A planetary robotics laboratory studies how a rover can cross loose sand without digging itself in. It needs a four-wheel lunar rover prototype to drive on Earth, on beds of dry fine sand and on the concrete between them. The controller must be able to drive and steer every wheel separately, and must know all forces and moments that the ground puts on each wheel.

The rover carries changing instruments, whose cables leave through the top. Ceiling cameras follow it by six 19 mm markers, each on an M3 thread. Staff walk beside it, so it must stop by a button on the rover and by radio, even if one contact fails. Wheels and force measurement must be changeable in the laboratory without opening any sealed drive.

For strength, assume that the loaded rover can stand on two diagonally opposite wheels while slipping sideways, with a grip of 0.7 of the wheel load.

| Need | Target or limit |
|---|---|
| Number | 2 a year |
| Payload | 10 kg, in a room of 180 × 260 × 110 mm, on M4 threads in a 40 mm grid |
| Mass without payload | at most 120 kg |
| Size, wheels straight, antennas included | at most 1.6 m long, 1.7 m wide, 0.8 m high |
| Clear height under the body | at least 280 mm |
| Uneven ground | all wheels stay loaded with two diagonally opposite wheels on 200 mm mounds |
| Slope | 15° in sand, with a rolling resistance of 0.25 of the weight |
| Speed | at least 0.4 m/s |
| Turning | on the spot |
| Running time | 3 h at an average of 300 W |
| Environment | dry fine sand and dust |

**Design reasoning**

**What the ground does to 100 kg**

I take 90 kg for the rover and 10 kg for the payload, 981 N in all. On four wheels that is 245 N each, on two it is 490 N each. Slipping sideways adds 0.7 × 490 = 343 N at the ground. On the slope the wheels must push 981 × (sin 15° + 0.25 × cos 15°) = 491 N.

**Keeping four wheels on the sand**

1. *Two rocker beams and a differential, no springs.* On the mounds each wheel moves 100 mm from its mean height. To keep load changes within half of 245 N, a spring may have only 1.2 N/mm, and would sink 200 mm under the standing weight. Rockers have no such rate. With 1,040 mm between axles, the mounds tilt them by asin(200/1,040) = 11°; I give them about 15° each way.

2. *The differential sits in a keel under the body.* A balance bar over the roof would do the same, but it would cross the lids and markers. Three mitre gears, module 4 with 20 teeth, make the rockers turn equally and oppositely. A payload 255 mm ahead of the pivot gives 98 × 0.255 = 25 N m, shared by two gears.

3. *Shafts and stops.* Each 42CrMo4 shaft runs in two 32006 taper roller bearings. At the shoulder of the outer one, 30 mm across, it bends under 490 × 0.43 + 343 × 0.371 = 338 N m, and square to that under 343 × 0.52 = 178 N m: together 382 N m, or 144 MPa. On two wheels, set straight, a beam pushes its stop with 490 × 0.52 = 255 N m; I design for 260. A steel arm on two opposite keys takes this to a steel post.

4. *Closed tubes for the beams.* The wheel stands 300 mm outboard of its beam, which twists it by 490 × 0.3 + 343 × 0.371 = 274 N m. An open channel resists this poorly. A 40 × 60 × 3 mm tube of 6063-T6 sees 22 MPa of shear from this in its plain wall, and several times that at its holes; the edge of the 26 mm cable outlet must be worked out before release. A stiffener backs the middle, where the shaft is bolted on.

**Steering beside the tyre**

5. *The steering axis is 210 mm inboard of the tyre's middle.* Above the tyre it would need no offset, but then the steering stack, 106 mm from the beam's middle to the knuckle, must clear a 382 mm tyre. With 20 mm to spare the pivot rises by 137 mm: either the rover grows to 858 mm, over the limit, or the differential runs through the battery's room. The price is steering torque: 0.7 × 245 × 0.21 = 36 N m at even load and 72 N m on two wheels.

6. *Steering drive.* A 100 W gearmotor of 19:1 drives a size 25 strain wave set of 80:1. The axis is rated at 50 N m, with 120 N m at peak, and turns at 30°/s with the motor at 7,600 rpm. Stops stand at ±65°, and the controller uses ±60°. A spot turn needs atan(520/480) = 47°.

7. *One crossed roller bearing, 45 × 70 × 10 mm.* Two spaced bearings would lengthen the leg. Its worst moment is 490 × 0.21 + 343 × 0.314 = 211 N m. With the side force and 0.44 of the wheel load this equals 8.0 kN against 11.3 kN, a static safety of 1.4.

**Measuring at the wheel**

8. *A six-axis sensor between steering and knuckle.* Between beam and bracket it would see 490 × 0.28 + 343 × 0.371 = 264 N m, beyond a 250 N m range. Under the steering it sees 490 × 0.21 + 343 × 0.285 = 201 N m. Eight M4 and four M6 release it while reducer and bearing stay shut.

**Wheels and their drives**

9. *Scooter tyres, 130/70-8.* Metal wheels with cleats would suit sand but damage concrete. The bought tyre goes on a split steel rim, and six M5 release the complete wheel.

10. *The same strain wave set again.* A 0.16 N m motor through 4:1 and 80:1 gives 51 N m before losses and about 30 N m after them, an estimate to be tested. The slope needs 491 × 0.191/4 = 23 N m. At 24 rpm the rover does 0.48 m/s. One motor adapter serves all eight drives. Two 6005 bearings carry the wheel shaft.

**A box that opens everywhere**

11. *Case profile and screwed sheets.* A welded box needs a jig and straightening for two a year. Here 6063 edges, corner joints and 1.5 mm panels make 800 × 600 × 260 mm, and a hinged hatch covers the power board with the drives' fuses. A 4 mm floor hands the load to the keel through 24 M5 screws. The payload shelf, 210 × 300 mm, stands on four pillars under the front lid, which has three cable plugs. One marker without a mirror partner tells the cameras left from right.

12. *Power and stopping.* The pack gives 25.9 V × 40 Ah = 1,036 Wh. Button and radio each open two channels, one on either side of the contactor's coil; either channel drops it, and all eight brakes close. If its main contacts weld, the motor rail stays live. But the drives' enable signal comes through the contactor's holding contact, which the same channels feed, so a stop still switches the drives off and they close their brakes. The weld then bars the next start. This has to be tested with the main contacts bridged.

**Cables across moving joints**

They leave by a grommet in each side wall, arch to the beam and run inside it. Wheel and sensor cables are tied on both sides of the steering joint, so the loop between takes the movement. The steering motor doesn't turn with the wheel; its cable is tied to the bracket.

**Making two a year**

- Panels, floor, keel cover: 5052-H32, laser-cut, bent where needed. No press tools.
- Brackets, knuckles, keel plates: 6061-T6, milled. Pockets have radii that a cutter can follow.
- Drums, housings, adapters: 6061-T6, turned, then drilled; the drums' stops are milled.
- Shafts, caps, sensor flanges, stop parts: 42CrMo4, mostly turned; the shafts' bearing seats ground.
- Rims: DC01 sheet, spun; both halves share one mandrel.
- Bought: gearmotors, reducers, bearings, seals, mitre gears, sensors, tyres, battery, electronics.

**Assembly and service**

1. Dowel and screw each beam to its own shaft; the dowel holes are reamed through the beam's stiffener and the shaft's flange together. Add housing, bearings, keel plates, stops and gear.
2. Join both rockers to the idler bars. Fit floor, strips and cover.
3. Build the lower frame, uprights and bulkheads; fit battery and electronics; close frame and walls.
4. Build wheel drives and steering units. Check 0.03 mm run-out before each circular spline goes in.
5. Bolt on the four corners, pull the cables and tighten the ties.
6. Fit wheels, lids and hatch.

**Check against the brief**

| Target | Verdict |
|---|---|
| 2 a year | Met: no press tools or moulds |
| Payload 10 kg and its room | Met: 210 × 300 mm shelf, 133 mm under the lid, for 180 × 260 × 110 mm; M4 at 40 mm |
| Mass 120 kg | Met by estimate, to be weighed: 90 kg design figure, about 103 kg when the pieces are added up |
| Size | Met: 1,422 × 1,505 × 721 mm of 1,600 × 1,700 × 800 mm |
| Clear height 280 mm | Met: 312 mm under the keel's screw heads |
| 200 mm mounds | Met with straight wheels: 11° of 15°, both ways. Missed with all four turned 60° toward the pivot: asin(200/678) = 17°, so the new stops must stand wider |
| Strength on two opposite wheels | Missed: with the wheels turned, one rocker stop may have to bear 780 N m, and is designed for 260 |
| 15° slope | Torque met by estimate, 23 of 30 N m, or 26 at 103 kg; grip to be tested |
| 0.4 m/s | Met: 0.48 m/s |
| Spot turn | Met: 47° of 60° |
| 3 h at 300 W | Met with a new pack: 1,036/300 = 3.5 h; it must be replaced once it holds less than 900 Wh |
| Forces at each wheel | Met by estimate: 201 of 250 N m, or 227 at 103 kg, an estimated mass; to be worked out again once the rover is weighed |
| Stop with one failed contact | Two channels, and the drives' enable signal if the contactor welds; to be tested |
| Wheel and sensor change | Met: drives stay shut |
| Each wheel driven and steered separately | Met: eight motors, each with its own servo drive |
| Cables through the top, markers | Met: three 24 mm holes in the front lid; six 19 mm markers on M3 |
| Sand and dust | Lip seals and greased gaps, to be tested; lids, hatch, walls and floor lie on bare metal and need gaskets, which aren't in the model yet |

Weak spots, of which I accept only the last two:

- At 103 kg all loads rise by 13 %: the steering bearing's safety falls to 1.25, the sensor sees 227 N m and a stop 288 N m, more than its 260. This stays open until the stops are redesigned and the rover is weighed.
- Steering peaks exceed the reducer's 63 N m, so they must stay short.
- Reducer pilots are fitted to their mates, and shafts to their stiffeners, so these parts aren't interchangeable.

**Overloaded rocker stops**

Wheels turned by 60° can stand 181 mm farther from the pivot, and then, at 103 kg, a stop bears about 390 N m. One stop arm will touch first. Until the other does, it bears the push of both beams, one of them through the gears. That is 2 × 390 = 780 N m, three times what I design for: arms, keys, posts and gears must be worked out anew for it, and may need more room in the keel.

This change is not in the model that follows yet, and holds up its release.

design.py (build123d, millimetres) builds the pieces and their assembly, and ends with product, the parts list, where each made piece names the folder of its shop programs. Its other words: bodies: what moves as one, the first standing still; joins: how the copies of a body hold; joints: a tree, each at 0 in the pose drawn; stops: copies that meet at the end of a range; couples: gears, screws, belts and cables; rolls: how it runs on the floor; cables: drawn only; order: each copy with the way it comes from, and how far; show: about six seconds of the product at work; along: threaded on before the wire is fixed; carries: the load of its use; yearly: how many are made in a year; spec: the ratings, loads, sizes and flows of such a product; drives: what moves each axis; tools: tool points with their payload; tolerances: datums, sizes and fits that matter, by piece. Part 1 of 4:

FILE: design.py
import math

from build123d import *


# ---- Layout: x forward, y left
TYRE_D = 382
AXLE_DROP = 180  # from the rocker pivot down to the axles
PIVOT_Z = TYRE_D / 2 + AXLE_DROP
BODY_RISE = 50  # from the rocker pivot up to the body
STEER_X, STEER_Y = 520, 480
ROCKER_RANGE, STEER_RANGE = 15, 65  # to the stops; the controller steers 60 degrees each way
CORNERS = {"front right": (1, -1), "rear right": (-1, -1), "front left": (1, 1), "rear left": (-1, 1)}
SIDES = {-1: "right", 1: "left"}
STEERED = {"front right": 0, "rear right": -4, "front left": -7, "rear left": 0}
ROLLED = {"front right": 90, "rear right": 280, "front left": 0, "rear left": 100}
FIT, WIDE_FIT = 0.04, 0.1  # play of a pilot, off the shaft; the second over 100 across
CLOSE_FIT = 0.01  # play of the pilots that centre a strain wave set: each is ground, or gauged on the lathe to suit its own bore
EDGE, FINE_EDGE = 0.5, 0.3  # lead-in chamfers; the first also clears the radius at the root of a turned spigot
EDGE_BREAK = 0.3  # cut on the edges that a hand meets, and not modelled
NIP = 0.2  # the gap that lets screws clamp a bearing ring of any width within its tolerance

# ---- Metric screws
# Screws in tapped holes go in with threadlocker, the thumb screws excepted; it is not among the joins
PITCH = {3: 0.5, 4: 0.7, 5: 0.8, 6: 1, 8: 1.25}
CORE = {3: 2.5, 4: 3.3, 5: 4.2, 6: 5, 8: 6.8}
CLEAR = {3: 3.4, 4: 4.5, 5: 5.5, 6: 6.6, 8: 9}
COUNTERBORE = {5: 9.5, 6: 11, 8: 15}
CAP_HEAD = {3: (5.5, 2.5), 4: (7, 3), 5: (8.5, 4), 6: (10, 5), 8: (13, 6)}  # ISO 4762: head, key
BUTTON_HEAD = {3: (5.7, 1.65, 2), 4: (7.6, 2.2, 2.5)}  # ISO 7380: head, height, key
SUNK_HEAD = {3: (6.72, 2), 5: (11.2, 3)}  # ISO 10642: head, key
NUT = {3: (5.5, 2.4, 4), 6: (10, 5.2, 7)}  # ISO 10511: across flats, height of the hexagon, height
KEY_W, KEY_H, KEY_DEPTH, KEYED_D = 8, 7, 4, 25  # DIN 6885 key on a 25 shaft
KEYWAY_TO = KEYED_D / 2 + 3.3
SHORT_KEY_L, LONG_KEY_L, WASHER_T = 28, 63, 0.8
BEAM_DOWEL, DRUM_DOWEL, CUP_DOWEL, PLATE_DOWEL, SENSOR_DOWEL, ROCKER_DOWEL = (5, 10), (4, 10), (4, 30), (6, 16), (6, 20), (8, 24)  # ISO 2338: diameter, length
SLOT_TRAVEL = 0.4  # a slot is so much longer than its dowel is thick, and takes up the scatter of the dowels' distance
RADIAL_PLAY, PAIR_PLAY = 0.1, 0.02  # across two radial slots beside a pilot, and across one slot that points at a round dowel hole

# ---- Materials
ALUMINIUM, SHEET, PROFILE = "aluminium 6061-T6", "aluminium 5052-H32", "aluminium 6063-T6"
SHAFT_STEEL, TURNED_STEEL, SPRING_STEEL, BRONZE = "alloy steel 42CrMo4", "stainless steel 303", "spring steel", "phosphor bronze"
TRACK_STEEL = "stainless steel 420"  # ground, and hardened or hard-chromed, where a seal's lip runs
PANEL, BLACK = "#a9a9a2 aluminium", "#1c1c1e aluminium"

# ---- Body: panels in the rebates of a frame of case profile
BODY_L, BODY_W, BODY_H = 800, 600, 260
SKIN_T, SKIN_GAP, SKIN_R = 1.5, 0.25, 2
RAIL_W, RAIL_BEAD, RAIL_R, RAIL_T = 21, 10, 5, 3
RAIL_IN = SKIN_T + RAIL_T
RAIL_GROOVE = [(5.5, 0), (5.5, 0.6), (6.5, 0.6), (6.5, 0)]  # one on each side of the bead's round
RAIL_FLANK = [*RAIL_GROOVE, (RAIL_BEAD, 0), (RAIL_BEAD, SKIN_T), (RAIL_W, SKIN_T), (RAIL_W, RAIL_IN)]
RAIL_SECTION = [(0, 0), *RAIL_FLANK, (RAIL_IN, RAIL_IN), *[(v, u) for u, v in RAIL_FLANK[::-1]]]
JOINT_LEG = 38  # of a corner joint, along the level edges
JOINT_T, JOINT_LAND = 4, 6  # its tongues inside the rails, and how far they pass their screws
SCREW_LINE, JOINT_SCREW, RAIL_SCREW = 16, 30, 42  # from the body's edges
LONG_SCREWS, CROSS_SCREWS, UPRIGHT_SCREWS = (-242, -120, 0, 120, 242), (-128, 0, 128), (0,)
THUMB_SCREWS, HATCH_KNOB = (-195, 195), (30 - BODY_L / 2, 0)
SKIN_L, SKIN_W, SKIN_H = (size - 2 * (RAIL_BEAD + SKIN_GAP) for size in (BODY_L, BODY_W, BODY_H))
FRONT_SEAM, HATCH_SEAM = 112, -165
FLOOR_T = 4
BULKHEAD_X = (134, -132)  # front faces of the webs
BULKHEAD_T, BULKHEAD_R, BULKHEAD_FLANGE, BULKHEAD_NOTCH = 3, 4, 38, 25
BULKHEAD_W, BULKHEAD_H = BODY_W - 2 * SKIN_T, BODY_H - 2 * SKIN_T
WINDOW_W, WINDOW_H, WINDOW_R, WINDOW_Y = 245, 195, 20, 140
FLANGE_NEAR, FLANGE_FAR, FLANGE_HINGE = 14, 30, 22  # screw rows behind a web
WALL_SCREWS, LID_SCREWS, FOOT_SCREWS = (-100, 0, 100), (-260, *CROSS_SCREWS, 260), (-240, -80, 80, 240)
SEAM_SCREW = BULKHEAD_X[0] - FLANGE_FAR  # the middle lid's front row
RAILS = {"long": (BODY_L, JOINT_LEG, RAIL_SCREW, (*LONG_SCREWS, SEAM_SCREW)),  # edge, the joint's share of it, the joint's screw, tapped holes
         "cross": (BODY_W, JOINT_LEG, RAIL_SCREW, (*CROSS_SCREWS, *THUMB_SCREWS)),
         "upright": (BODY_H, RAIL_W, JOINT_SCREW, UPRIGHT_SCREWS)}
PORT_Z, PORT_HOLE, PORT_BORE, PORT_D = 55, 42, 34, 54  # cable ports in the side walls
NECK_BORE, NECK_D, NECK_START, NECK_END = 23, 27, 10, 22  # the grommet's sleeve, tied round the cables
TIE_W, TIE_T, TIE_SQUEEZE = 4.8, 1.3, 0.4
FRONT_PORT, FRONT_PORT_D, PATCH, PATCH_T = (195, 108), 50, 70, 1
PLUGS, PLUG_HOLE, PLUG_D = [(243, y) for y in (-205, 0, 205)], 24, 30
MARKERS = [(370, -268), (370, 268), (10, -268), (10, 268), (10, 0), (-80, 125)]
MARKER_D, MARKER_Z, MARKER_FOOT = 19, 15, 14
HINGE_Y, HINGE_L, HINGE_LEAF, HINGE_T, HINGE_KNUCKLE, HINGE_PITCH = (-260, -95, 95, 260), 30, 16, 1, 4, 18
HINGE_ARM = BULKHEAD_X[1] - FLANGE_HINGE - HATCH_SEAM
STAY_T, STAY_R, STAY_W, STAY_H = 3, 4, 28, 30  # a hook under the hatch, whose ear meets the long rail at 110 degrees
STAY_BACK, STAY_FOOT, STAY_TIP, STAY_EAR_W, STAY_EAR = -28, -6, 27, 8, 27  # from the hinge's pin; the ear from the hinge's middle
ANTENNA_Z, ANTENNA_OUT, ANTENNA_HOLE = 190, 22, 6.5
WHITE_ANTENNAS, WHITE_ANTENNA_L, BLACK_ANTENNA, BLACK_ANTENNA_L = (-255, -175, 175, 255), 110, -60, 102
STOP_BUTTON, MAIN_SWITCH, SWITCH_HOLE = (20, 170), (-110, 110), 22.5  # in the rear wall
SWITCH_NOTCH_W, SWITCH_NOTCH = 3.2, 13  # keeps the key switch from turning, as in IEC 60947-5-1
SWITCH_BEZEL, SWITCH_RIM, SWITCH_FACE, SWITCH_TALL, SWITCH_BARREL, SWITCH_DEPTH, SWITCH_TERMINAL = 30, 9, 19, 42, 16, 45, 15
ISOLATOR, ISOLATOR_HOLE, ISOLATOR_FLANGE, ISOLATOR_SQUARE, ISOLATOR_DEPTH, ISOLATOR_STUD = (110, 110), 50, 62, 48, 52, 13  # in the rear wall
CHARGE, CHARGE_HOLE, CHARGE_DEPTH, CHARGE_SCREWS = (-10, 100), 24, 22, [(-9.5, 12), (9.5, -12)]  # D-size cut-out of an XLR socket in the rear wall
PANEL_FLANGE = 3  # of isolator and charge socket

# ---- Keel and differential, about the rocker pivot
KEEL_TOP, KEEL_KNEE, KEEL_BOTTOM = BODY_RISE + SKIN_T - FLOOR_T, 15, -55
KEEL_FOOT, KEEL_SLOPE, KEEL_R = 65, 60, 3
KEEL_X = KEEL_FOOT + (KEEL_KNEE - KEEL_BOTTOM) / math.tan(math.radians(KEEL_SLOPE))
KEEL_OUTLINE = [(KEEL_X, KEEL_TOP), (-KEEL_X, KEEL_TOP), (-KEEL_X, KEEL_KNEE), (-KEEL_FOOT, KEEL_BOTTOM), (KEEL_FOOT, KEEL_BOTTOM), (KEEL_X, KEEL_KNEE)]
KEEL_Y, KEEL_SIDE_T = 278, 10
KEEL_INNER_Y, KEEL_INNER_T = 110, 12
KEEL_SEAT = KEEL_Y - KEEL_SIDE_T
KEEL_ROWS = [side * y for side in (-1, 1) for y in (KEEL_INNER_Y + KEEL_INNER_T / 2, KEEL_Y - KEEL_SIDE_T / 2)]
KEEL_SCREWS = (-85, -60, 60, 85)
COVER_SCREWS, COVER_SLOPE_L, COVER_R = (12, 31, 50, 69), 80, 2  # up the slope
BELLY_SCREWS = (-45, -15, 15, 45)
STRIP_H, STRIP_SCREWS = 32, (-8, 8)
STRIP_Z = KEEL_TOP - STRIP_H / 2
FLAP_T, FLAP_W, FLAP_PRESS = 2, 12, 3  # rubber behind the seam of strip and cover: so wide on each, and bent so many degrees against the cover
SHAFT_HOLE, PIVOT_SQUARE, PIVOT_SINK = 40, 52, 6
PIVOT_D, PIVOT_FLANGE_D, PIVOT_FLANGE_T, PIVOT_SPIGOT_D, PIVOT_SPIGOT = 64, 90, 14, 60, 3
INNER_SEAT, INNER_SQUARE = KEEL_INNER_Y + KEEL_INNER_T, 55  # the housing's inner flange
TAPER_D, TAPER_OD, TAPER_T, TAPER_CUP = 30, 55, 17, 13  # bearing 32006
TAPER_OUTER, PIVOT_BORE, TAPER_SEAT = KEEL_SEAT - 9, 50, TAPER_OD - 0.06  # the cups are pressed in
ROCKER_D, ROCKER_SEAL_W, ROCKER_FLANGE_D, ROCKER_FLANGE_T, ROCKER_PCD = 35, 8, 60, 12, 48
TRACK_D, TRACK_SHOULDER_D, TRACK_END = 38, 37, KEEL_Y - 2  # the seal's collar; a 32006 wants a shoulder of 36 at least
ROCKER_DOWEL_ANGLE, ROCKER_DOWEL_OUT = 30, 10  # two dowels take the torque from the flange; their holes are reamed through stiffener and flange together
ROCKER_PILOT_D, ROCKER_PILOT_L, ROCKER_THREAD_PITCH = 30, 7, 1.5
ROCKER_RELIEF_D, ROCKER_RELIEF_W = 27.6, 3
LOCK_NUT_D, LOCK_NUT_T = 45, 7  # KM6 size
GEAR_M, GEAR_Z, GEAR_FACE, GEAR_BACKLASH = 4, 20, 18, 0.15  # the backlash is that of a mesh
SHIM_D, SHIM_T = 35, 0.5  # DIN 988, picked for each gear to set that backlash
GEAR_FRONT, GEAR_BACK, GEAR_HUB_D = 30, 60, 50  # from the cones' apex
ENCODER_D, ENCODER_HUB_D, ENCODER_L, ENCODER_RIM, READER_W, READER_PITCH = 64, 36, 10, 8, 16, 8
ARM_T, ARM_W, ARM_L, ARM_HUB_D, ARM_ROOT_R = 30, 16, 63, 44, 8
ARM_AT = GEAR_BACK + ENCODER_L
ROCKER_SHOULDER = ARM_AT + ARM_T + SHIM_T
READER_X, READER_Y, READER_WAY, READER_HOLE_D = 50, GEAR_BACK + ENCODER_L / 2, 24, 8
ROCKER_KEY_AT, ARM_KEY_AT = 65.5, ARM_AT + ARM_T / 2  # a second key, opposite, shares the load of the stop
END_WASHER_D, END_WASHER_T = 32, 4
POST_D, POST_L, POST_ARM = 24, KEEL_INNER_Y - ARM_AT, 58  # the posts that stop a rocker
POST_FOOT_D, POST_FOOT_T, POST_SPIGOT_D, POST_WASHER_T = 28, 5, 16, 2
POST_ANGLE = math.radians(ROCKER_RANGE) + math.asin((ARM_W + POST_D) / 2 / POST_ARM)
POSTS = [(-POST_ARM * math.cos(POST_ANGLE), up * POST_ARM * math.sin(POST_ANGLE)) for up in (1, -1)]
BAR_X, BAR_T, BAR_LOW, BAR_SCREWS, BAR_SEAT = 64, 18, -18, (-75, -25, 25, 75), 10  # two bars tie the keel's halves together
BAR_END_SCREWS, BAR_END_DOWELS, BAR_END_TAP = (-8, 12, 32), (2, 22), 15
BAR_BOLTS, BAR_DOWELS, BAR_SLOTS = ([(end * (BAR_X + BAR_T / 2), z) for end in (-1, 1) for z in row] for row in (BAR_END_SCREWS, BAR_END_DOWELS[:1], BAR_END_DOWELS[1:]))
IDLER_PIN_D, IDLER_BODY_D, BUSH_FLANGE_D, BUSH_PRESS, RUNNING = 20, 28, 36, 0.06, 0.06
IDLER_PLAY, IDLER_FLOAT, IDLER_SHOULDER_GAP = 0.03, 0.05, 0.2  # the bush's room across the pin, to the bar and to the pin's shoulder

# ---- Rocker beam: x along it, y outboard
BEAM_L, BEAM_W, BEAM_H, BEAM_Y = 1140, 40, 60, 390
BEAM_WALL = 3
BEAM_HOLES, BEAM_HOLE_D = (-120, -60, 0, 60, 120), 30
OUTLET_X, OUTLET_D, ACCESS_D, SCREW_ACCESS_D = 425, 26, 36, 11
BEAM_ROW_PITCH = 30
BEAM_SCREWS = [(k * BEAM_ROW_PITCH, y) for count, y in ((10, 3), (8, -11)) for k in range(-count, count + 1)]
DOUBLER_L, DOUBLER_W, DOUBLER_T, DOUBLER_Y = 630, 28, 2, -4  # the strip under those screws
STIFFENER_L, STIFFENER_W, STIFFENER_H, STIFFENER_WEB, STIFFENER_TOP = 612, 26, 53, 12, 6
BRACKET_SCREWS = [(x, z) for x in (-35, 35) for z in (-20, 20)]
BRACKET_DOWELS = [(-15, -22), (15, -22)]
BACKING_L, BACKING_H, BACKING_T = 90, 52, 4
EYE_OD, EYE_WIRE, EYE_COLLAR_D, EYE_COLLAR_H, EYE_Z, EYE_SHANK = 26, 4.5, 14, 6, 19, 10

# ---- Cables to the corners, and their ties
WHEEL_CABLE, STEERING_CABLE, SENSOR_CABLE, SPIRAL_WRAP, SLEEVE = 8, 7, 4, 15, 11
BUNDLE = {SENSOR_CABLE: (2.3, -8.5), STEERING_CABLE: (7.5, -2.5), WHEEL_CABLE: (4.6, 5.5)}  # along the beam, and outward in the arch
ARCH = [(380, BODY_RISE + PORT_Z), (455, 70)]  # the bundle's corners between body and beam, from the pivot
ARCH_TIE_Y = 335  # a second tie sits half way between those corners
BAND_W, BAND_T, BAND_R, BAND_HEAD = 3.6, 1.1, 0.5, (6, 6, 4.5)
TIE_HOLE_D, BEAM_FLOOR = 4.5, BEAM_WALL - BEAM_H / 2  # in the beam each tie passes two holes in the bottom wall
LOOM_Y = 3.5  # clear of the stiffener's web
LOOM = {STEERING_CABLE: (4, 3.5), SENSOR_CABLE: (0.9, 8.1), WHEEL_CABLE: (-3.5, 4)}  # from the middle of their tie, and over the wall
BEAM_TIES = {"Loom tie": (330, LOOM_Y, 16, LOOM), "Beam end tie": (500, -4, 9, {WHEEL_CABLE: (0, 4)})}  # x, y, pitch of the holes, cables

# ---- Strain wave set, size 25: z = 0 at the circular spline's seat, the motor above
SPLINE_D, SPLINE_W, SPLINE_PCD, SPLINE_N, SPLINE_RATIO = 85, 10, 75, 12, 80
CUP_D, CUP_WALL, CUP_DEPTH, CUP_ROOM_D = 63, 0.8, 21.8, 66
CUP_BOSS_D, CUP_BOSS_T, CUP_BORE, CUP_PCD, CUP_N, CUP_PILOT = 40, 4, 20, 30, 8, 3  # eight M6, as on a CSF-25
CUP_WASHER_T, CUP_DOWEL_PCD, CUP_PILOT_D = 2, 33, CUP_BORE - CLOSE_FIT
WAVE_D, WAVE_HUB_D, WAVE_TOP = 61, 25, 15.2
WAVE_SLEEVE_D, OLDHAM_T, OLDHAM_TENON, OLDHAM_GAP = 14, 2, 5, 0.4  # the Oldham coupling between hub and cam
ADAPTER_FLANGE, ADAPTER_BOSS_D, ADAPTER_H = 4, 58, 9
ADAPTER_WEB, ADAPTER_ROOM_D, ADAPTER_RELIEF = 3, 36, 1
GEARHEAD_PILOT_D, GEARHEAD_PCD, GEARHEAD_SHAFT_D, GEARHEAD_COLLAR_D = 12, 26, 8, 10
MOTOR_D, STEER_GEARHEAD_L, WHEEL_GEARHEAD_L, STEER_MOTOR_L, WHEEL_MOTOR_L = 32, 51, 38, 68, 81  # each motor with its brake
MOTOR_ENCODER_D, MOTOR_ENCODER_L, MOTOR_SOCKET_OUT = 22, 10, 15
MOTOR_FACE = SPLINE_W + ADAPTER_H

# ---- Steering unit: z = 0 at the beam's middle, y outboard from the steering axis
BRACKET_W, BRACKET_OUT, BRACKET_NOSE, BRACKET_FLOOR, BRACKET_WALL, BRACKET_BACK_T, BRACKET_R = 102, 65, -9, -13, 5, 10, 8.5
BRACKET_BACK = BEAM_Y + BEAM_W / 2 - STEER_Y
BRACKET_BOSS_D, BRACKET_BOSS, BRACKET_CREST = 101, 5, 12
BRACKET_MOUNT_Z = -4  # a tie mount on the side toward the pivot holds the steering motor's cable
STEER_SEAT = -25
STEER_CUP = STEER_SEAT - CUP_DEPTH
DRUM_TOP = -BEAM_H / 2 - BRACKET_BOSS
DRUM_FLANGE_D, DRUM_FLANGE_T, CAP_FLANGE_T, DRUM_PCD, DRUM_D = 102, 3.5, 4.3, 95, 76
DRUM_RIM_D = 88  # the drum's rim stands in the bracket, and centres circular spline and motor adapter
DRUM_PAIR = 30  # degrees between the two screws in each corner of the bracket
ROLLER_D, ROLLER_OD, ROLLER_W, ROLLER_PCD, ROLLER_TOP = 45, 70, 10, 56.5, -52  # crossed roller bearing RB 4510
ROLLER_BOTTOM = ROLLER_TOP - ROLLER_W
CAP_TOP, CAP_BOTTOM, CAP_EDGE, CAP_GROOVE_D, CAP_GROOVE = DRUM_TOP - DRUM_FLANGE_T - NIP, -65, 1.5, 74, (-55, -53)
STEER_SEAL_D, STEER_SEAL_OD, STEER_SEAL_W = 50, 58, 4
CAP_NOSE_D, GUARD_GAP = 61, 0.5  # the cap's nose runs in the sensor flange; the greased gap keeps sand off the seal
NUT_D, NUT_PITCH, NUT_RELIEF_D, NUT_RELIEF_W = 42, 1, 40.5, 1.5  # the seal ring is the bearing's nut, M42 x 1
NUT_PIN_D, NUT_PIN_PCD, NUT_PIN_N, NUT_PIN_DEPTH = 2, 46, 6, 3  # holes for a pin spanner
STEER_COLLAR_D, LUG_D, LUG_ANGLE, LUG_R, LUG_GAP = 51, 65, 20, 1.6, 0.5  # two lugs on the shaft meet two stops in the drum
LUG_TOP, LUG_BOTTOM = STEER_CUP - LUG_GAP, ROLLER_TOP + LUG_GAP
SENSOR_D, SENSOR_TOP, SENSOR_BOTTOM, SENSOR_SEAM, SENSOR_SEAM_Z = 78, -71, -101, 0.5, -87
SENSOR_SOCKET, SENSOR_SOCKET_Z = 7, -79
SENSOR_FLANGE_D, SENSOR_FLANGE_TOP = 80, CAP_BOTTOM - GUARD_GAP
SENSOR_WEB, SENSOR_BOSS_D, SENSOR_BOSS_L = 4, 40, 6  # the flange's boss holds the cup's screws, and centres the sensor
SENSOR_PCD, SENSOR_N, SENSOR_GRIP, SENSOR_WELL_D = 68, 8, 11, 7.5  # M4 screws, from below through the sensor into the flange
SENSOR_X, SENSOR_Y, SENSOR_TAP, SENSOR_PILOT_D, SENSOR_PILOT_L = 24, 18, 10, 20, 3  # M6 screws, from the knuckle's pocket into the sensor
SENSOR_SCREWS, SENSOR_DOWELS = [(a * SENSOR_X, b * SENSOR_Y) for a in (-1, 1) for b in (-1, 1)], [(-SENSOR_X, 0), (SENSOR_X, 0)]

# ---- Wheel drive: along the axle, outboard from the steering axis
KNUCKLE_W, KNUCKLE_H, KNUCKLE_IN, KNUCKLE_OUT, KNUCKLE_BORE = 120, 74, -25, 38, 84
KNUCKLE_KNEE, KNUCKLE_SLOPE, KNUCKLE_PCD, KNUCKLE_SEAT = 64, 17, 96, 24
KNUCKLE_WALL, KNUCKLE_ROOF, KNUCKLE_R = 5, 12, 8.5  # round the pocket in its inner face
KNUCKLE_TOP = KNUCKLE_H - AXLE_DROP
DRIVER_HOLE_D = 8  # two holes in the underside let a key reach the sensor's outer screws
TIE_MOUNT, TIE_MOUNT_H, TIE_MOUNT_Y, TIE_SLOT_W, TIE_SLOT_H = 13, 4, 38, 4, 1.5
AXLE_START, AXLE_SEAT = 36, 54
AXLE_STEPS = [(116, 48), (104, 80), (84, 112), (56, 160)]  # diameter, end
AXLE_CONE, AXLE_END = 10, AXLE_STEPS[-1][1]
CONE_PCD, CONE_HOLE_D, CONE_HOLE_DEPTH = 70, 4.5, 12  # six holes in the cone, from its small end
CONE_SPOT_D, CONE_SPOT_DEPTH = 8, 8  # a spot face gives the drill a square start
BALL_D, BALL_OD, BALL_W, BALL_AT, AXLE_BORE = 25, 47, 12, (93, 140), 42  # bearings 6005
BALL_SEAT, BALL_FLOAT = BALL_OD - 0.01, 0.1  # K7; the end play keeps the two bearings from loading each other
WHEEL_SEAL_D, WHEEL_SEAL_W, SPACER_D = 35, 7, 31
SKIRT_BORE, SKIRT_L, SKIRT_GAP = 51.5, 3, 1  # the hub's skirt runs over the housing's end and keeps sand off the seal
WHEEL_SHAFT_END, WHEEL_KEY_AT = 192, 176
HUB_D, HUB_START, HUB_END, HUB_PCD = 55, AXLE_END + SKIRT_GAP, 197, 46
PILOT_COLLAR_D, PILOT_COLLAR_T, PILOT_END, PILOT_SEAT = 34, 3, 224, 214
DISC_D, DISC_T, DISC_BOSS_D, DISC_BOSS_END, DISC_SEAT, DISC_HOLE_D = 140, 10, 90, 218, 212, 7
BOSS_PCD, BOSS_HOLE_D = 80, 6  # four holes near the boss's edge
RIM_T, RIM_PCD, RIM_BEND = 2.5, 118, 3
WHEEL_MIDDLE = HUB_END + DISC_T + RIM_T
BEAD_D, RIM_WIDTH, RIM_OD = 202.4, 89, 226  # 3.50-8 rim, with the bead seat of rim code 8 in ISO 6054-2
RIM_BORE, RIM_WELL_R, RIM_WELL_END, RIM_STEP, RIM_LIP = DISC_BOSS_D + 0.5, 73, 79, 23, 7
RIM_INSIDE = [(RIM_BORE / 2, RIM_T), (RIM_WELL_R, RIM_T), (RIM_WELL_END, RIM_STEP + RIM_T), (BEAD_D / 2 - RIM_T, RIM_STEP + RIM_T),
              (BEAD_D / 2 - RIM_T, RIM_WIDTH / 2 + RIM_T), (RIM_OD / 2 - 5, RIM_WIDTH / 2 + RIM_T), (RIM_OD / 2 - 2, RIM_WIDTH / 2 + RIM_LIP)]
VALVE_R, VALVE_D, VALVE_ANGLE = 89, 10, 30  # the hole passes the bent stem of the tube's car valve
BEAD_TOE_D = 199  # as moulded, before the rim stretches it
TYRE_W, TREAD_DEPTH, TREAD_PITCHES, TYRE_WALL = 126, 4, 40, 6

# ---- Equipment in the body
BATTERY = (170, 200, 130)  # length, width, height
TRAY_T, TRAY_R, TRAY_LIP, TRAY_X, STRAP_W, STRAP_FOOT, STRAP_SCREWS = 2, 2, 25, -15, 60, 35, (-18, 18)
STRAP_SCREW_Y = BATTERY[1] / 2 + 27
PAD_L, PAD_T, PAD_SQUEEZE = 180, 5, 0.3  # foam between battery and strap
UNIT_FLANGE, SOCKET = 3, (14, 12, 8)
UNITS = {  # size, screws and sockets in the unit's own plane
    "Servo drive": ((116, 76, 24), [(-53, -30), (53, 30), (-53, 30), (53, -30)], {"power": (-30, -22), "motor": (-30, 22), "in": (30, -22), "out": (30, 22)}),
    "Computer": ((90, 200, 55), [(x, y) for x in (-40, 40) for y in (-90, 90)],
                 {"power": (-15, -20), "bus": (-15, -80), "net": (-15, 20), "gyro": (15, 80), "left": (-15, 80), "right": (15, -80)}),
    "Inertial sensor": ((56, 40, 22), [(-23, 0), (23, 0)], {"data": (0, 0)}),
    "Radio": ((64, 130, 28), [(-27, 0), (27, 0)], {"power": (0, 0), "net": (0, -20), "link": (0, 20), "a": (0, -50), "b": (0, 50)}),
    "Stop receiver": ((64, 60, 28), [(-27, 0), (27, 0)], {"start": (-10, 16), "loop": (10, 16), "a": (0, -16)}),
    "Contactor": ((64, 56, 50), [(-27, 0), (27, 0)], {"in": (-10, 16), "out": (10, 16), "coil": (-10, -16), "auxiliary": (10, -16)}),
    "Force interface": ((82, 170, 26), [(x, y) for x in (-36, 36) for y in (-75, 75)], {"front": (12, -20), "rear": (12, -50), "data": (12, 50), "angle": (12, 15)}),
    "Converter": ((80, 60, 24), [(-35, 0), (35, 0)], {"in": (-15, -15), "out": (-15, 15)}),
}
FLOOR_UNITS = [*[("Servo drive", 205, y, 0) for y in (-170, -70, 70, 170)],
               *[("Servo drive", x, side * 202, side * 90) for side in (-1, 1) for x in (-90, 50)[::-side]],
               ("Computer", 325, 0, 0), ("Inertial sensor", 325, 170, 0), ("Radio", -338, -195, 0), ("Radio", -338, 195, 0),
               ("Stop receiver", -338, -60, 0), ("Contactor", -338, 40, 0)]
WALL_UNITS = [("Force interface", -269, 120), ("Converter", 267, 137)]
BOARD_T, STANDOFF_H, STANDOFF_AF, STANDOFF_THREAD, BOARD_INSET, BOARD_R = 1.6, 10, 5.5, 6, 5, 3
BOARDS = {"Power board": ((240, 110), (-237, 20, -90)), "Stop board": ((110, 110), (-240, -170, 0))}  # size, and place under the hatch
SOCKET_HEIGHTS = {"Power board": 10, "Stop board": 7}
BOARD_PROPS = {"Power board": (-70, -25, 20, 65), "Stop board": (0,)}  # posts between the corners
POWER_OUTLETS = [(x, 41) for x in range(-100, 41, 20)]
POWER_PLUGS = {"plus": (-40, -30), "minus": (-10, -30), "pack": (62, -37), "coil": (100, -37), "link": (106, 2), "enable": (106, 36)}
STOP_PLUGS = {"supply": (-36, -45), "button": (36, -44), "receiver": (16, -45), "right": (-36, 44), "left": (-16, 44), "radio": (12, 45),
              "link": (36, 42), "start": (-14, -45)}
FLOOR_GROMMETS, FLOOR_HOLE = [(READER_X, side * 133) for side in (-1, 1)], 12
SHELF_X, SHELF_L, SHELF_W, SHELF_T, SHELF_PITCH = 255, 210, 300, 4, 40  # the payload's seat, under the front lid's three cable plugs
SHELF_POSTS, PILLAR_H, PILLAR_AF, PILLAR_STUD, PILLAR_TAP = [(x, y) for x in (-95, 95) for y in (-120, 120)], 120, 10, 6, 15

# ---- Emergency stop button as sold, in the rear wall
STOP_D = 22  # threaded body in the hole
STOP_COLLAR = 29.5  # collar diameter
STOP_COLLAR_H = 11  # collar height
STOP_HEAD = 40  # mushroom head diameter
STOP_HEAD_H = 19  # head height
STOP_RISE = 39  # head's top above the panel, without a key
STOP_TRAVEL = 5  # travel to the latch
STOP_KEY_D = 0  # lock barrel in the head, 0 for twist release
STOP_PANEL = 2  # panel thickness that it is drawn for
STOP_MAX_PANEL = 5  # thickest panel
STOP_NUT = 29  # fixing ring diameter
STOP_NUT_H = 6  # fixing ring height
STOP_DEEP = 47  # depth behind the panel's front, without solder tabs
STOP_BLOCK_W = 10  # width of one contact block
STOP_BLOCK_L = 38  # length of the contact blocks
STOP_BLOCKS = 2  # contact blocks side by side
STOP_SCREW = 5.5  # head of a terminal screw, turned from behind (0: solder tabs)
STOP_TERM_W = 0  # solder tab's width (0: screw terminals)
STOP_TERM_T = 0  # solder tab's thickness
STOP_TERM_L = 0  # solder tab's length

UP, DOWN = (Align.CENTER, Align.CENTER, Align.MIN), (Align.CENTER, Align.CENTER, Align.MAX)


# ---- Features that many pieces share
def around(pcd, count, start=0):
    """Points of a bolt circle."""
    return [(pcd / 2 * math.cos(a), pcd / 2 * math.sin(a)) for a in (math.radians(start + 360 * k / count) for k in range(count))]


def square(side):
    return [(x * side / 2, y * side / 2) for x, y in ((1, 1), (-1, 1), (-1, -1), (1, -1))]


def placed(points, x, y, turn):
    """Points of a unit or a board, as they lie when it is turned and set down at x, y."""
    c, s = round(math.cos(math.radians(turn))), round(math.sin(math.radians(turn)))
    return [(x + c * u - s * v, y + s * u + c * v) for u, v in points]


def facing(way, point=(0, 0, 0)):
    """A place whose z axis points that way."""
    return Location(Plane(origin=point, z_dir=way))


def spots(points, z=0, up=1):
    """Places on a level face that looks up or down."""
    return [facing((0, 0, up), (x, y, z)) for x, y in points]


def drill(places, d, depth):
    with Locations(*places):
        Cylinder(d / 2, depth, align=DOWN, mode=Mode.SUBTRACT)


def lead_in(places, d):
    """The chamfer at the mouth of a milled bore."""
    with Locations(*places):
        Cone(d / 2, d / 2 + EDGE, EDGE, align=DOWN, mode=Mode.SUBTRACT)


def fit_bore(places, d, depth):
    """A bore that takes a spigot."""
    drill(places, d, depth)
    lead_in(places, d)


def slot_size(dowel, play=RADIAL_PLAY):
    """Length and width of a dowel's slot."""
    return dowel[0] + SLOT_TRAVEL, dowel[0] + play


def radial_slots(plane, points, dowel):
    """The sketch of radial slots: the pilot centres the joint, and the dowels only keep it from turning."""
    with BuildSketch(plane) as sketch:
        for x, y in points:
            with Locations((x, y)):
                SlotOverall(*slot_size(dowel), rotation=math.degrees(math.atan2(y, x)))
    return sketch.sketch


def pilot_depth(size, depth):
    return depth + 2 * PITCH[size]


def tap(places, size, depth):
    """Blind tapped holes, with their deeper core holes."""
    drill(places, size, depth)
    drill(places, CORE[size], pilot_depth(size, depth))


def half_section(*corners):
    """A turned outline from (diameter, z), or (diameter, z, chamfer), as (radius, z) points."""
    points, out = [(c[0] / 2, c[1]) for c in corners], []
    for k, corner in enumerate(corners):
        if len(corner) == 2:
            out.append(points[k])
            continue
        for other in (points[k - 1], points[(k + 1) % len(points)]):
            share = corner[2] / math.dist(points[k], other)
            out.append(tuple(a + (b - a) * share for a, b in zip(points[k], other)))
    return out


def upright(points):
    """The sketch that a turned piece is revolved from."""
    with BuildSketch(Plane.XZ) as sketch:
        Polygon(*points, align=None)
    return sketch.sketch


def keyway(z, length, count=1):
    with PolarLocations(KEYWAY_TO / 2, count):
        with Locations((0, 0, z)):
            Box(KEYWAY_TO, KEY_W, length, align=UP, mode=Mode.SUBTRACT)


def keyseat(z, length):
    """The sketch on the floor of a shaft's keyseat."""
    with BuildSketch(Plane.YZ.offset(KEYED_D / 2 - KEY_DEPTH)) as sketch:
        with Locations((0, z)):
            SlotOverall(length, KEY_W, rotation=90)
    return sketch.sketch


def panel(length, width, holes, thickness=SKIN_T, middle=0):
    """A flat panel with round holes: {diameter: points}."""
    with BuildPart() as part:
        with BuildSketch():
            with Locations((middle, 0)):
                RectangleRounded(length, width, SKIN_R)
            for d, points in holes.items():
                with Locations(*points):
                    Circle(d / 2, mode=Mode.SUBTRACT)
        extrude(amount=thickness)
    return part.part


def frame_screws(length, width, along, across, extra=True):
    """Screws round one face of the body, from its middle."""
    x, y = length / 2 - SCREW_LINE, width / 2 - SCREW_LINE
    corner = [(x, y), (length / 2 - JOINT_SCREW, y), (x, width / 2 - JOINT_SCREW)] + [(length / 2 - RAIL_SCREW, y)] * extra
    return ([(a * u, b * v) for u, v in corner for a in (-1, 1) for b in (-1, 1)]
            + [(u, b * y) for u in along for b in (-1, 1)] + [(a * x, v) for v in across for a in (-1, 1)])


def unit_screws(name, x, y, turn=0):
    return placed(UNITS[name][1], x, y, turn)


def board_screws(name):
    (length, width), _ = BOARDS[name]
    return [(x, side * (width / 2 - BOARD_INSET)) for x in (BOARD_INSET - length / 2, *BOARD_PROPS[name], length / 2 - BOARD_INSET) for side in (-1, 1)]


# ---- Body
SIDE_SCREWS = frame_screws(BODY_L, BODY_H, LONG_SCREWS, UPRIGHT_SCREWS) + [(x - FLANGE_NEAR, z) for x in BULKHEAD_X for z in WALL_SCREWS]
WALL_UNIT_SCREWS = [p for name, x, z in WALL_UNITS for p in unit_screws(name, x, z - BODY_H / 2)]
END_SCREWS = frame_screws(BODY_W, BODY_H, CROSS_SCREWS, UPRIGHT_SCREWS)
DECK_SCREWS = frame_screws(BODY_L, BODY_W, LONG_SCREWS, CROSS_SCREWS, extra=False)
TOP_SCREWS = ([p for p in DECK_SCREWS if p[0] > HATCH_SEAM] + [(SEAM_SCREW, side * (BODY_W / 2 - SCREW_LINE)) for side in (-1, 1)]
              + [(BULKHEAD_X[0] - row, y) for row in (FLANGE_NEAR, FLANGE_FAR) for y in LID_SCREWS] + [(BULKHEAD_X[1] - FLANGE_NEAR, y) for y in CROSS_SCREWS])
HINGE_HOLES = [y + side * HINGE_PITCH / 2 for y in HINGE_Y for side in (-1, 1)]
BULKHEAD_FEET = [(x - FLANGE_HINGE, y) for x in BULKHEAD_X for y in FOOT_SCREWS]
TRAY_SCREWS = [(x, side * STRAP_SCREW_Y) for x in STRAP_SCREWS for side in (-1, 1)]
FLOOR_TAPS = {3: [p for unit in FLOOR_UNITS for p in unit_screws(*unit)] + [p for name, (_, at) in BOARDS.items() for p in placed(board_screws(name), *at)],
              4: placed(TRAY_SCREWS, TRAY_X, 0, 0), 5: placed(SHELF_POSTS, SHELF_X, 0, 0)}
FLOOR_SCREWS = [(x, y) for x, y in DECK_SCREWS if abs(x) > KEEL_X]
KEEL_BOLTS = [(x, y) for x in KEEL_SCREWS for y in KEEL_ROWS] + [(end * (BAR_X + BAR_T / 2), y) for end in (-1, 1) for y in BAR_SCREWS]
FLOOR_HOLES = {CLEAR[3]: FLOOR_SCREWS + BULKHEAD_FEET, FLOOR_HOLE: FLOOR_GROMMETS}


def rail_holes(kind):
    """Holes in both flanges of a rail: clear at the corner joints, tapped between them."""
    edge, _, screw, taps = RAILS[kind]
    both = lambda at: [facing(way, point) for z in at for way, point in (((0, -1, 0), (SCREW_LINE, SKIN_T, z)), ((-1, 0, 0), (SKIN_T, SCREW_LINE, z)))]
    return both((screw - edge / 2, edge / 2 - screw)), both(taps)


def rail(kind):
    clear, tapped = rail_holes(kind)
    with BuildPart() as part:
        with BuildSketch() as section:
            Polygon(*RAIL_SECTION, align=None)
            fillet(section.vertices().sort_by_distance((0, 0, 0))[0], RAIL_R)
        extrude(amount=RAILS[kind][0] / 2 - RAILS[kind][1], both=True)
        drill(clear, CLEAR[3], RAIL_T)
        drill(tapped, 3, RAIL_T)
    return part.part


def make_long_rail():
    return rail("long")


def make_cross_rail():
    return rail("cross")


def make_upright_rail():
    return rail("upright")


JOINT_ENDS = [RAILS[kind][1:3] for kind in ("long", "cross", "upright")]
JOINT_TAPS = ([tuple(p[(k + turn) % 3] for k in range(3)) for turn in range(3)
               for p in ((SCREW_LINE, SCREW_LINE, 0), (JOINT_SCREW, SCREW_LINE, 0), (SCREW_LINE, JOINT_SCREW, 0))]
              + [(RAIL_SCREW, 0, SCREW_LINE), (0, RAIL_SCREW, SCREW_LINE)])


def make_corner_joint():
    reach = RAIL_SCREW + JOINT_LAND
    with BuildPart() as part:
        for k, (leg, _) in enumerate(JOINT_ENDS):
            Box(*(leg if i == k else RAIL_W for i in range(3)), align=Align.MIN)
        fillet([e for e in part.edges() if e.distance_to((0, 0, 0)) < 0.1], RAIL_R)
        for plane in (Plane.XY, Plane.YZ, Plane.ZX):
            with Locations(plane.location * Pos(RAIL_BEAD, RAIL_BEAD)):
                Box(reach, reach, SKIN_T, align=Align.MIN, mode=Mode.SUBTRACT)
        with Locations((RAIL_IN, RAIL_IN, RAIL_IN)):
            for k, (_, screw) in enumerate(JOINT_ENDS):
                Box(*((screw + JOINT_LAND if i == k else RAIL_W) - RAIL_IN for i in range(3)), align=Align.MIN)
        with Locations((RAIL_IN + JOINT_T,) * 3):
            Box(reach, reach, reach, align=Align.MIN, mode=Mode.SUBTRACT)
        drill([facing([-(k == 0) for k in p], p) for p in JOINT_TAPS], 3, RAIL_IN + JOINT_T)
    return part.part


def make_side_panel():
    return panel(SKIN_L, SKIN_H, {CLEAR[3]: SIDE_SCREWS + WALL_UNIT_SCREWS, PORT_HOLE: [(0, PORT_Z - BODY_H / 2)]})


def make_front_panel():
    return panel(SKIN_W, SKIN_H, {CLEAR[3]: END_SCREWS, FRONT_PORT_D: [(FRONT_PORT[0], FRONT_PORT[1] - BODY_H / 2)]})


ISOLATOR_SCREWS = square(ISOLATOR_SQUARE)
REAR_SCREWS = [(y + u, z - BODY_H / 2 + v) for (y, z), screws in ((ISOLATOR, ISOLATOR_SCREWS), (CHARGE, CHARGE_SCREWS)) for u, v in screws]


def make_rear_panel():
    button, switch, isolator, charge = [(y, z - BODY_H / 2) for y, z in (STOP_BUTTON, MAIN_SWITCH, ISOLATOR, CHARGE)]
    antennas = [(y, ANTENNA_Z - BODY_H / 2) for y in (*WHITE_ANTENNAS, BLACK_ANTENNA)]
    with BuildPart() as part:
        add(panel(SKIN_W, SKIN_H, {CLEAR[3]: END_SCREWS + REAR_SCREWS, ANTENNA_HOLE: antennas, SWITCH_HOLE: [button, switch], ISOLATOR_HOLE: [isolator], CHARGE_HOLE: [charge]}))
        with Locations(switch):
            Box(SWITCH_NOTCH_W, SWITCH_NOTCH, SKIN_T, align=(Align.CENTER, Align.MIN, Align.MIN), mode=Mode.SUBTRACT)
    return part.part


def lid(rear, front, holes):
    return panel(front - rear, SKIN_W, {d: [p for p in points if rear < p[0] < front] for d, points in holes.items()}, middle=(front + rear) / 2)


def make_front_lid():
    return lid(FRONT_SEAM + SKIN_GAP, SKIN_L / 2, {CLEAR[3]: TOP_SCREWS + MARKERS, PLUG_HOLE: PLUGS})


def make_middle_lid():
    return lid(HATCH_SEAM + SKIN_GAP, FRONT_SEAM - SKIN_GAP, {CLEAR[3]: TOP_SCREWS + MARKERS + [(HATCH_SEAM + HINGE_ARM, y) for y in HINGE_HOLES]})


def make_hatch():
    return lid(-SKIN_L / 2, HATCH_SEAM - SKIN_GAP, {CLEAR[3]: [(HATCH_SEAM - HINGE_ARM, y) for y in HINGE_HOLES] + [(SCREW_LINE - BODY_L / 2, y) for y in THUMB_SCREWS] + [HATCH_KNOB]})


STAY_SCREWS = [(-HINGE_ARM, side * HINGE_PITCH / 2) for side in (-1, 1)]


def make_hatch_stay():
    """z = 0 is the hatch's underside, and x = 0 lies under the hinge's pin."""
    top, bottom, back = -STAY_T / 2, STAY_T / 2 - STAY_H, STAY_BACK + STAY_T / 2
    with BuildPart() as part:
        with BuildSketch(Plane.XZ):
            with BuildLine():
                FilletPolyline((STAY_FOOT, top), (back, top), (back, bottom), (STAY_TIP, bottom), radius=STAY_R + STAY_T / 2)
            trace(line_width=STAY_T)
        extrude(amount=STAY_W / 2, both=True)
        with Locations((STAY_TIP, 0, -STAY_H)):
            Box(STAY_EAR_W, STAY_EAR, STAY_T, align=(Align.MAX, Align.MIN, Align.MIN))
        drill(spots(STAY_SCREWS), CLEAR[3], STAY_T)
    return part.part


def make_floor():
    with BuildPart() as part:
        add(panel(SKIN_L, SKIN_W, {**FLOOR_HOLES, **FLOOR_TAPS}, FLOOR_T))
        with Locations(*spots(KEEL_BOLTS, FLOOR_T)):
            CounterSinkHole(CLEAR[5] / 2, SUNK_HEAD[5][0] / 2, FLOOR_T, 90)
    return part.part


SHELF_TAPS = [(i * SHELF_PITCH, k * SHELF_PITCH) for i in range(-2, 3) for k in range(-3, 4)]


def make_payload_shelf():
    with BuildPart() as part:
        add(panel(SHELF_L, SHELF_W, {4: SHELF_TAPS}, SHELF_T))
        with Locations(*spots(SHELF_POSTS, SHELF_T)):
            CounterSinkHole(CLEAR[5] / 2, SUNK_HEAD[5][0] / 2, SHELF_T, 90)
    return part.part


def make_port_patch():
    return panel(PATCH, PATCH, {}, PATCH_T)


def channel(width, height, thickness, radius):
    """The sketch of a sheet with both edges folded up, in outside sizes."""
    with BuildSketch() as sketch:
        with Locations((0, height)):
            RectangleRounded(width, 2 * height, radius + thickness)
            RectangleRounded(width - 2 * thickness, 2 * (height - thickness), radius, mode=Mode.SUBTRACT)
        Rectangle(width, height, align=(Align.CENTER, Align.MIN), mode=Mode.INTERSECT)
    return sketch.sketch


BULKHEAD_TAPS = ([facing((side, 0, 0), (side * BULKHEAD_W / 2, y, FLANGE_NEAR)) for side in (-1, 1) for y in WALL_SCREWS]
                 + [facing((0, 1, 0), (x, BULKHEAD_H / 2, row)) for row, at in ((FLANGE_NEAR, LID_SCREWS), (FLANGE_FAR, LID_SCREWS), (FLANGE_HINGE, HINGE_HOLES)) for x in at]
                 + [facing((0, -1, 0), (x, -BULKHEAD_H / 2, FLANGE_HINGE)) for x in FOOT_SCREWS])


def make_bulkhead():
    with BuildPart() as part:
        extrude(Plane.XZ * channel(BULKHEAD_W, BULKHEAD_FLANGE, BULKHEAD_T, BULKHEAD_R), BODY_H / 2 - BULKHEAD_NOTCH, both=True)
        extrude(Plane.YZ * channel(BULKHEAD_H, BULKHEAD_FLANGE, BULKHEAD_T, BULKHEAD_R), BODY_W / 2 - BULKHEAD_NOTCH, both=True)
        with BuildSketch():
            with Locations((-WINDOW_Y, 0), (WINDOW_Y, 0)):
                RectangleRounded(WINDOW_W, WINDOW_H, WINDOW_R)
        extrude(amount=BULKHEAD_T, mode=Mode.SUBTRACT)
        drill(BULKHEAD_TAPS, 3, BULKHEAD_T)
    return part.part


TRAY_L, TRAY_W = BATTERY[0] + 2 * (TRAY_T + TRAY_R), BATTERY[1] + 2 * STRAP_FOOT
TRAY_EAR_W = STRAP_W + 4

STRAP_SPAN, STRAP_H = BATTERY[1] + 2 * TRAY_T + 1, BATTERY[2] + PAD_T * (1 - PAD_SQUEEZE) + TRAY_T


def make_battery_tray():
    with BuildPart() as part:
        extrude(Plane.XZ * channel(TRAY_L, TRAY_LIP, TRAY_T, TRAY_R), BATTERY[1] / 2, both=True)
        Box(TRAY_EAR_W, TRAY_W, TRAY_T, align=UP)
        drill(spots(TRAY_SCREWS, TRAY_T), CLEAR[4], TRAY_T)
    return part.part


def make_battery_strap():
    y, top = (STRAP_SPAN - TRAY_T) / 2, STRAP_H - TRAY_T / 2
    with BuildPart() as part:
        with BuildSketch(Plane.YZ):
            with BuildLine():
                FilletPolyline((-TRAY_W / 2, TRAY_T / 2), (-y, TRAY_T / 2), (-y, top), (y, top), (y, TRAY_T / 2), (TRAY_W / 2, TRAY_T / 2), radius=TRAY_R + TRAY_T / 2)
            trace(line_width=TRAY_T)
        extrude(amount=STRAP_W / 2, both=True)
        drill(spots(TRAY_SCREWS, TRAY_T), CLEAR[4], TRAY_T)
    return part.part


def board(name):
    with BuildPart() as part:
        with BuildSketch():
            RectangleRounded(*BOARDS[name][0], BOARD_R)
        extrude(amount=BOARD_T)
        drill(spots(board_screws(name), BOARD_T), 3.2, BOARD_T)
    return part.part


def make_power_board():
    return board("Power board")


def make_stop_board():
    return board("Stop board")


# ---- Keel and differential
KEEL_TAP, COVER_TAP = 13, 8


def on_slope(end, up, z, out=0):
    """A place on the keel's front or rear slope, in the plane of its plates."""
    c, s = math.cos(math.radians(KEEL_SLOPE)), math.sin(math.radians(KEEL_SLOPE))
    return facing((end * s, -c, 0), (end * (KEEL_FOOT + up * c + out * s), KEEL_BOTTOM + up * s - out * c, z))


def cover_holes(z, out=0):
    """The cover's screws into one plate: up both slopes and along the belly."""
    return [on_slope(end, up, z, out) for end in (-1, 1) for up in COVER_SCREWS] + [facing((0, -1, 0), (x, KEEL_BOTTOM - out, z)) for x in BELLY_SCREWS]


def keel_edge_holes(thickness):
    z = thickness / 2
    return ([facing((0, 1, 0), (x, KEEL_TOP, z)) for x in KEEL_SCREWS],
            cover_holes(z) + [facing((end, 0, 0), (end * KEEL_X, STRIP_Z + up, z)) for end in (-1, 1) for up in STRIP_SCREWS])


def keel_plate(thickness):
    top, covers = keel_edge_holes(thickness)
    with BuildPart() as part:
        with BuildSketch() as outline:
            Polygon(*KEEL_OUTLINE, align=None)
            fillet(outline.vertices().group_by(Axis.Y)[0], KEEL_R)
        extrude(amount=thickness)
        tap(top, 5, KEEL_TAP)
        tap(covers, 4, COVER_TAP)
    return part.part


def make_keel_side_plate():
    with BuildPart() as part:
        add(keel_plate(KEEL_SIDE_T))
        drill(spots([(0, 0)], KEEL_SIDE_T), SHAFT_HOLE, KEEL_SIDE_T)
        fit_bore(spots([(0, 0)], 0, -1), PIVOT_SPIGOT_D, PIVOT_SPIGOT + EDGE)
        drill(spots(square(PIVOT_SQUARE), KEEL_SIDE_T), CLEAR[6], KEEL_SIDE_T)
        drill(spots(square(PIVOT_SQUARE), KEEL_SIDE_T), COUNTERBORE[6], PIVOT_SINK)
    return part.part


INNER_BORES = {PIVOT_D: [(0, 0)], POST_SPIGOT_D: POSTS}  # chamfered on both faces, as the plate serves left and right


def make_keel_inner_plate():
    with BuildPart() as part:
        add(keel_plate(KEEL_INNER_T))
        for d, centres in INNER_BORES.items():
            fit_bore(spots(centres, KEEL_INNER_T), d, KEEL_INNER_T)
            lead_in(spots(centres, 0, -1), d)
        drill(spots([(READER_X, READER_WAY)], KEEL_INNER_T), READER_HOLE_D, KEEL_INNER_T)
        drill(spots(square(INNER_SQUARE), KEEL_INNER_T), CLEAR[6], KEEL_INNER_T)
        drill(spots(BAR_BOLTS, KEEL_INNER_T), CLEAR[8], KEEL_INNER_T)
        drill(spots(BAR_DOWELS, KEEL_INNER_T), PLATE_DOWEL[0], KEEL_INNER_T)
        with BuildSketch():
            with Locations(*BAR_SLOTS):
                SlotOverall(*slot_size(PLATE_DOWEL, PAIR_PLAY), rotation=90)
        extrude(amount=KEEL_INNER_T, mode=Mode.SUBTRACT)
    return part.part


def make_keel_cover():
    mid, rise = SKIN_T / 2, math.radians(KEEL_SLOPE)
    foot = KEEL_FOOT + mid * math.tan(rise / 2)
    tip = on_slope(1, COVER_SLOPE_L, 0, mid).position
    with BuildPart() as part:
        with BuildSketch():
            with BuildLine():
                FilletPolyline((-tip.X, tip.Y), (-foot, KEEL_BOTTOM - mid), (foot, KEEL_BOTTOM - mid), (tip.X, tip.Y), radius=COVER_R + mid)
            trace(line_width=SKIN_T)
        extrude(amount=KEEL_Y, both=True)
        drill([hole for z in KEEL_ROWS for hole in cover_holes(z, SKIN_T)], CLEAR[4], SKIN_T)
    return part.part


STRIP_HOLES = [(y, up) for y in KEEL_ROWS for up in STRIP_SCREWS]


def make_keel_strip():
    return panel(2 * KEEL_Y, STRIP_H, {CLEAR[4]: STRIP_HOLES})


PIVOT_WAIST = (INNER_SEAT + PIVOT_FLANGE_T, KEEL_SEAT - PIVOT_FLANGE_T)
PIVOT_HOUSING = half_section(
    (TAPER_SEAT, KEEL_INNER_Y, EDGE), (PIVOT_D - FIT, KEEL_INNER_Y, 1), (PIVOT_D - FIT, INNER_SEAT), (PIVOT_FLANGE_D, INNER_SEAT, EDGE),
    (PIVOT_FLANGE_D, PIVOT_WAIST[0]), (PIVOT_D, PIVOT_WAIST[0]), (PIVOT_D, PIVOT_WAIST[1]), (PIVOT_FLANGE_D, PIVOT_WAIST[1]),
    (PIVOT_FLANGE_D, KEEL_SEAT, EDGE), (PIVOT_SPIGOT_D - FIT, KEEL_SEAT), (PIVOT_SPIGOT_D - FIT, KEEL_SEAT + PIVOT_SPIGOT, EDGE), (TAPER_SEAT, KEEL_SEAT + PIVOT_SPIGOT, 1),
    (TAPER_SEAT, TAPER_OUTER - TAPER_T), (PIVOT_BORE, TAPER_OUTER - TAPER_T), (PIVOT_BORE, KEEL_INNER_Y + TAPER_T), (TAPER_SEAT, KEEL_INNER_Y + TAPER_T))


def make_pivot_housing():
    with BuildPart() as part:
        revolve(upright(PIVOT_HOUSING))
        drill(spots(square(PIVOT_SQUARE), KEEL_SEAT) + spots(square(INNER_SQUARE), INNER_SEAT, -1), 6, PIVOT_FLANGE_T)
    return part.part


BEAM_FACE = BEAM_Y - BEAM_W / 2
ROCKER_END, ROCKER_THREAD_END, END_TAP = GEAR_FRONT + EDGE, KEEL_INNER_Y - 1, 22
ROCKER_SHAFT = half_section(
    (0, ROCKER_END), (KEYED_D - FIT / 2, ROCKER_END, 1), (KEYED_D - FIT / 2, ROCKER_SHOULDER), (TAPER_D, ROCKER_SHOULDER, 1),
    (TAPER_D, ROCKER_THREAD_END), (ROCKER_RELIEF_D, ROCKER_THREAD_END), (ROCKER_RELIEF_D, ROCKER_THREAD_END + ROCKER_RELIEF_W), (TAPER_D, ROCKER_THREAD_END + ROCKER_RELIEF_W),
    (TAPER_D, TAPER_OUTER), (TRACK_SHOULDER_D, TAPER_OUTER), (TRACK_D, TAPER_OUTER + 2), (TRACK_D, TRACK_END), (ROCKER_D, TRACK_END),
    (ROCKER_D, BEAM_FACE - ROCKER_FLANGE_T), (ROCKER_FLANGE_D, BEAM_FACE - ROCKER_FLANGE_T, EDGE),
    (ROCKER_FLANGE_D, BEAM_FACE, EDGE), (ROCKER_PILOT_D - FIT, BEAM_FACE), (ROCKER_PILOT_D - FIT, BEAM_FACE + ROCKER_PILOT_L, 1), (0, BEAM_FACE + ROCKER_PILOT_L))

FLANGE_DOWELS, WEB_DOWELS = around(ROCKER_PCD, 2, ROCKER_DOWEL_ANGLE), around(ROCKER_PCD, 2, -ROCKER_DOWEL_ANGLE)  # flange and beam face each other


def make_rocker_shaft():
    with BuildPart() as part:
        revolve(upright(ROCKER_SHAFT))
        extrude(keyseat(ROCKER_KEY_AT, LONG_KEY_L), KEY_H, mode=Mode.SUBTRACT)
        extrude(keyseat(ARM_KEY_AT, SHORT_KEY_L).rotate(Axis.Z, 180), KEY_H, mode=Mode.SUBTRACT)
        drill(spots(around(ROCKER_PCD, 6), BEAM_FACE), CLEAR[6], ROCKER_FLANGE_T)
        drill(spots(FLANGE_DOWELS, BEAM_FACE), ROCKER_DOWEL[0], ROCKER_FLANGE_T)
        tap(spots([(0, 0)], ROCKER_END, -1), 8, END_TAP)
    return part.part


def ring_section(bore, outside, length, edge=FINE_EDGE):
    return half_section((bore, 0, edge), (outside, 0, edge), (outside, length, edge), (bore, length, edge))


END_WASHER = ring_section(CLEAR[8], END_WASHER_D, END_WASHER_T)


def make_end_washer():
    with BuildPart() as part:
        revolve(upright(END_WASHER))
    return part.part


def make_stop_arm():
    with BuildPart() as part:
        with BuildSketch() as outline:
            Circle(ARM_HUB_D / 2)
            SlotCenterPoint((ARM_L / 2, 0), (ARM_L - ARM_W / 2, 0), ARM_W)
            fillet(outline.vertices().filter_by_position(Axis.X, ARM_W, ARM_HUB_D / 2), ARM_ROOT_R)
        extrude(amount=ARM_T)
        fit_bore(spots([(0, 0)], ARM_T), KEYED_D, ARM_T)
        keyway(0, ARM_T, 2)
    return part.part


POST_END = EDGE - KEEL_INNER_T
STOP_POST = half_section((0, POST_END), (POST_SPIGOT_D - FIT / 2, POST_END, EDGE), (POST_SPIGOT_D - FIT / 2, 0), (POST_FOOT_D, 0, EDGE), (POST_FOOT_D, POST_FOOT_T, EDGE),
                         (POST_D, POST_FOOT_T), (POST_D, POST_L, EDGE), (0, POST_L))


def make_stop_post():
    with BuildPart() as part:
        revolve(upright(STOP_POST))
        tap(spots([(0, 0)], POST_END, -1), 8, END_TAP)
    return part.part


READER_HOLES = [(side * READER_Y, k * READER_PITCH / 2) for side in (-1, 1) for k in (-1, 1)]
BAR_TAPS = [facing((0, 1, 0), (x, KEEL_TOP, BAR_T / 2)) for x in BAR_SCREWS]
BAR_END_TAPS, BAR_END_PINS = ([facing((side, 0, 0), (side * KEEL_INNER_Y, y, BAR_T / 2)) for side in (-1, 1) for y in row] for row in (BAR_END_SCREWS, BAR_END_DOWELS))
PLATE_DOWEL_DEPTH = PLATE_DOWEL[1] / 2 + 1


def make_idler_bar():
    with BuildPart() as part:
        with Locations((0, BAR_LOW)):
            Box(2 * KEEL_INNER_Y, KEEL_TOP - BAR_LOW, BAR_T, align=(Align.CENTER, Align.MIN, Align.MIN))
        fit_bore(spots([(0, 0)], 0, -1), IDLER_PIN_D, BAR_SEAT)
        drill(spots([(0, 0)], BAR_T), CLEAR[8], BAR_T)
        drill(spots(READER_HOLES, BAR_T), CLEAR[3], BAR_T)
        tap(BAR_TAPS, 5, KEEL_TAP)
        tap(BAR_END_TAPS, 8, BAR_END_TAP)
        drill(BAR_END_PINS, PLATE_DOWEL[0], PLATE_DOWEL_DEPTH)
    return part.part


BUSH_START, BUSH_SEAT, BUSH_END = GEAR_FRONT - SHIM_T, GEAR_BACK + SHIM_T, BAR_X - IDLER_FLOAT
IDLER_END, IDLER_BODY, JOURNAL_D = BAR_X + BAR_SEAT, (2 - BAR_X, BUSH_START - IDLER_SHOULDER_GAP), IDLER_PIN_D - IDLER_PLAY
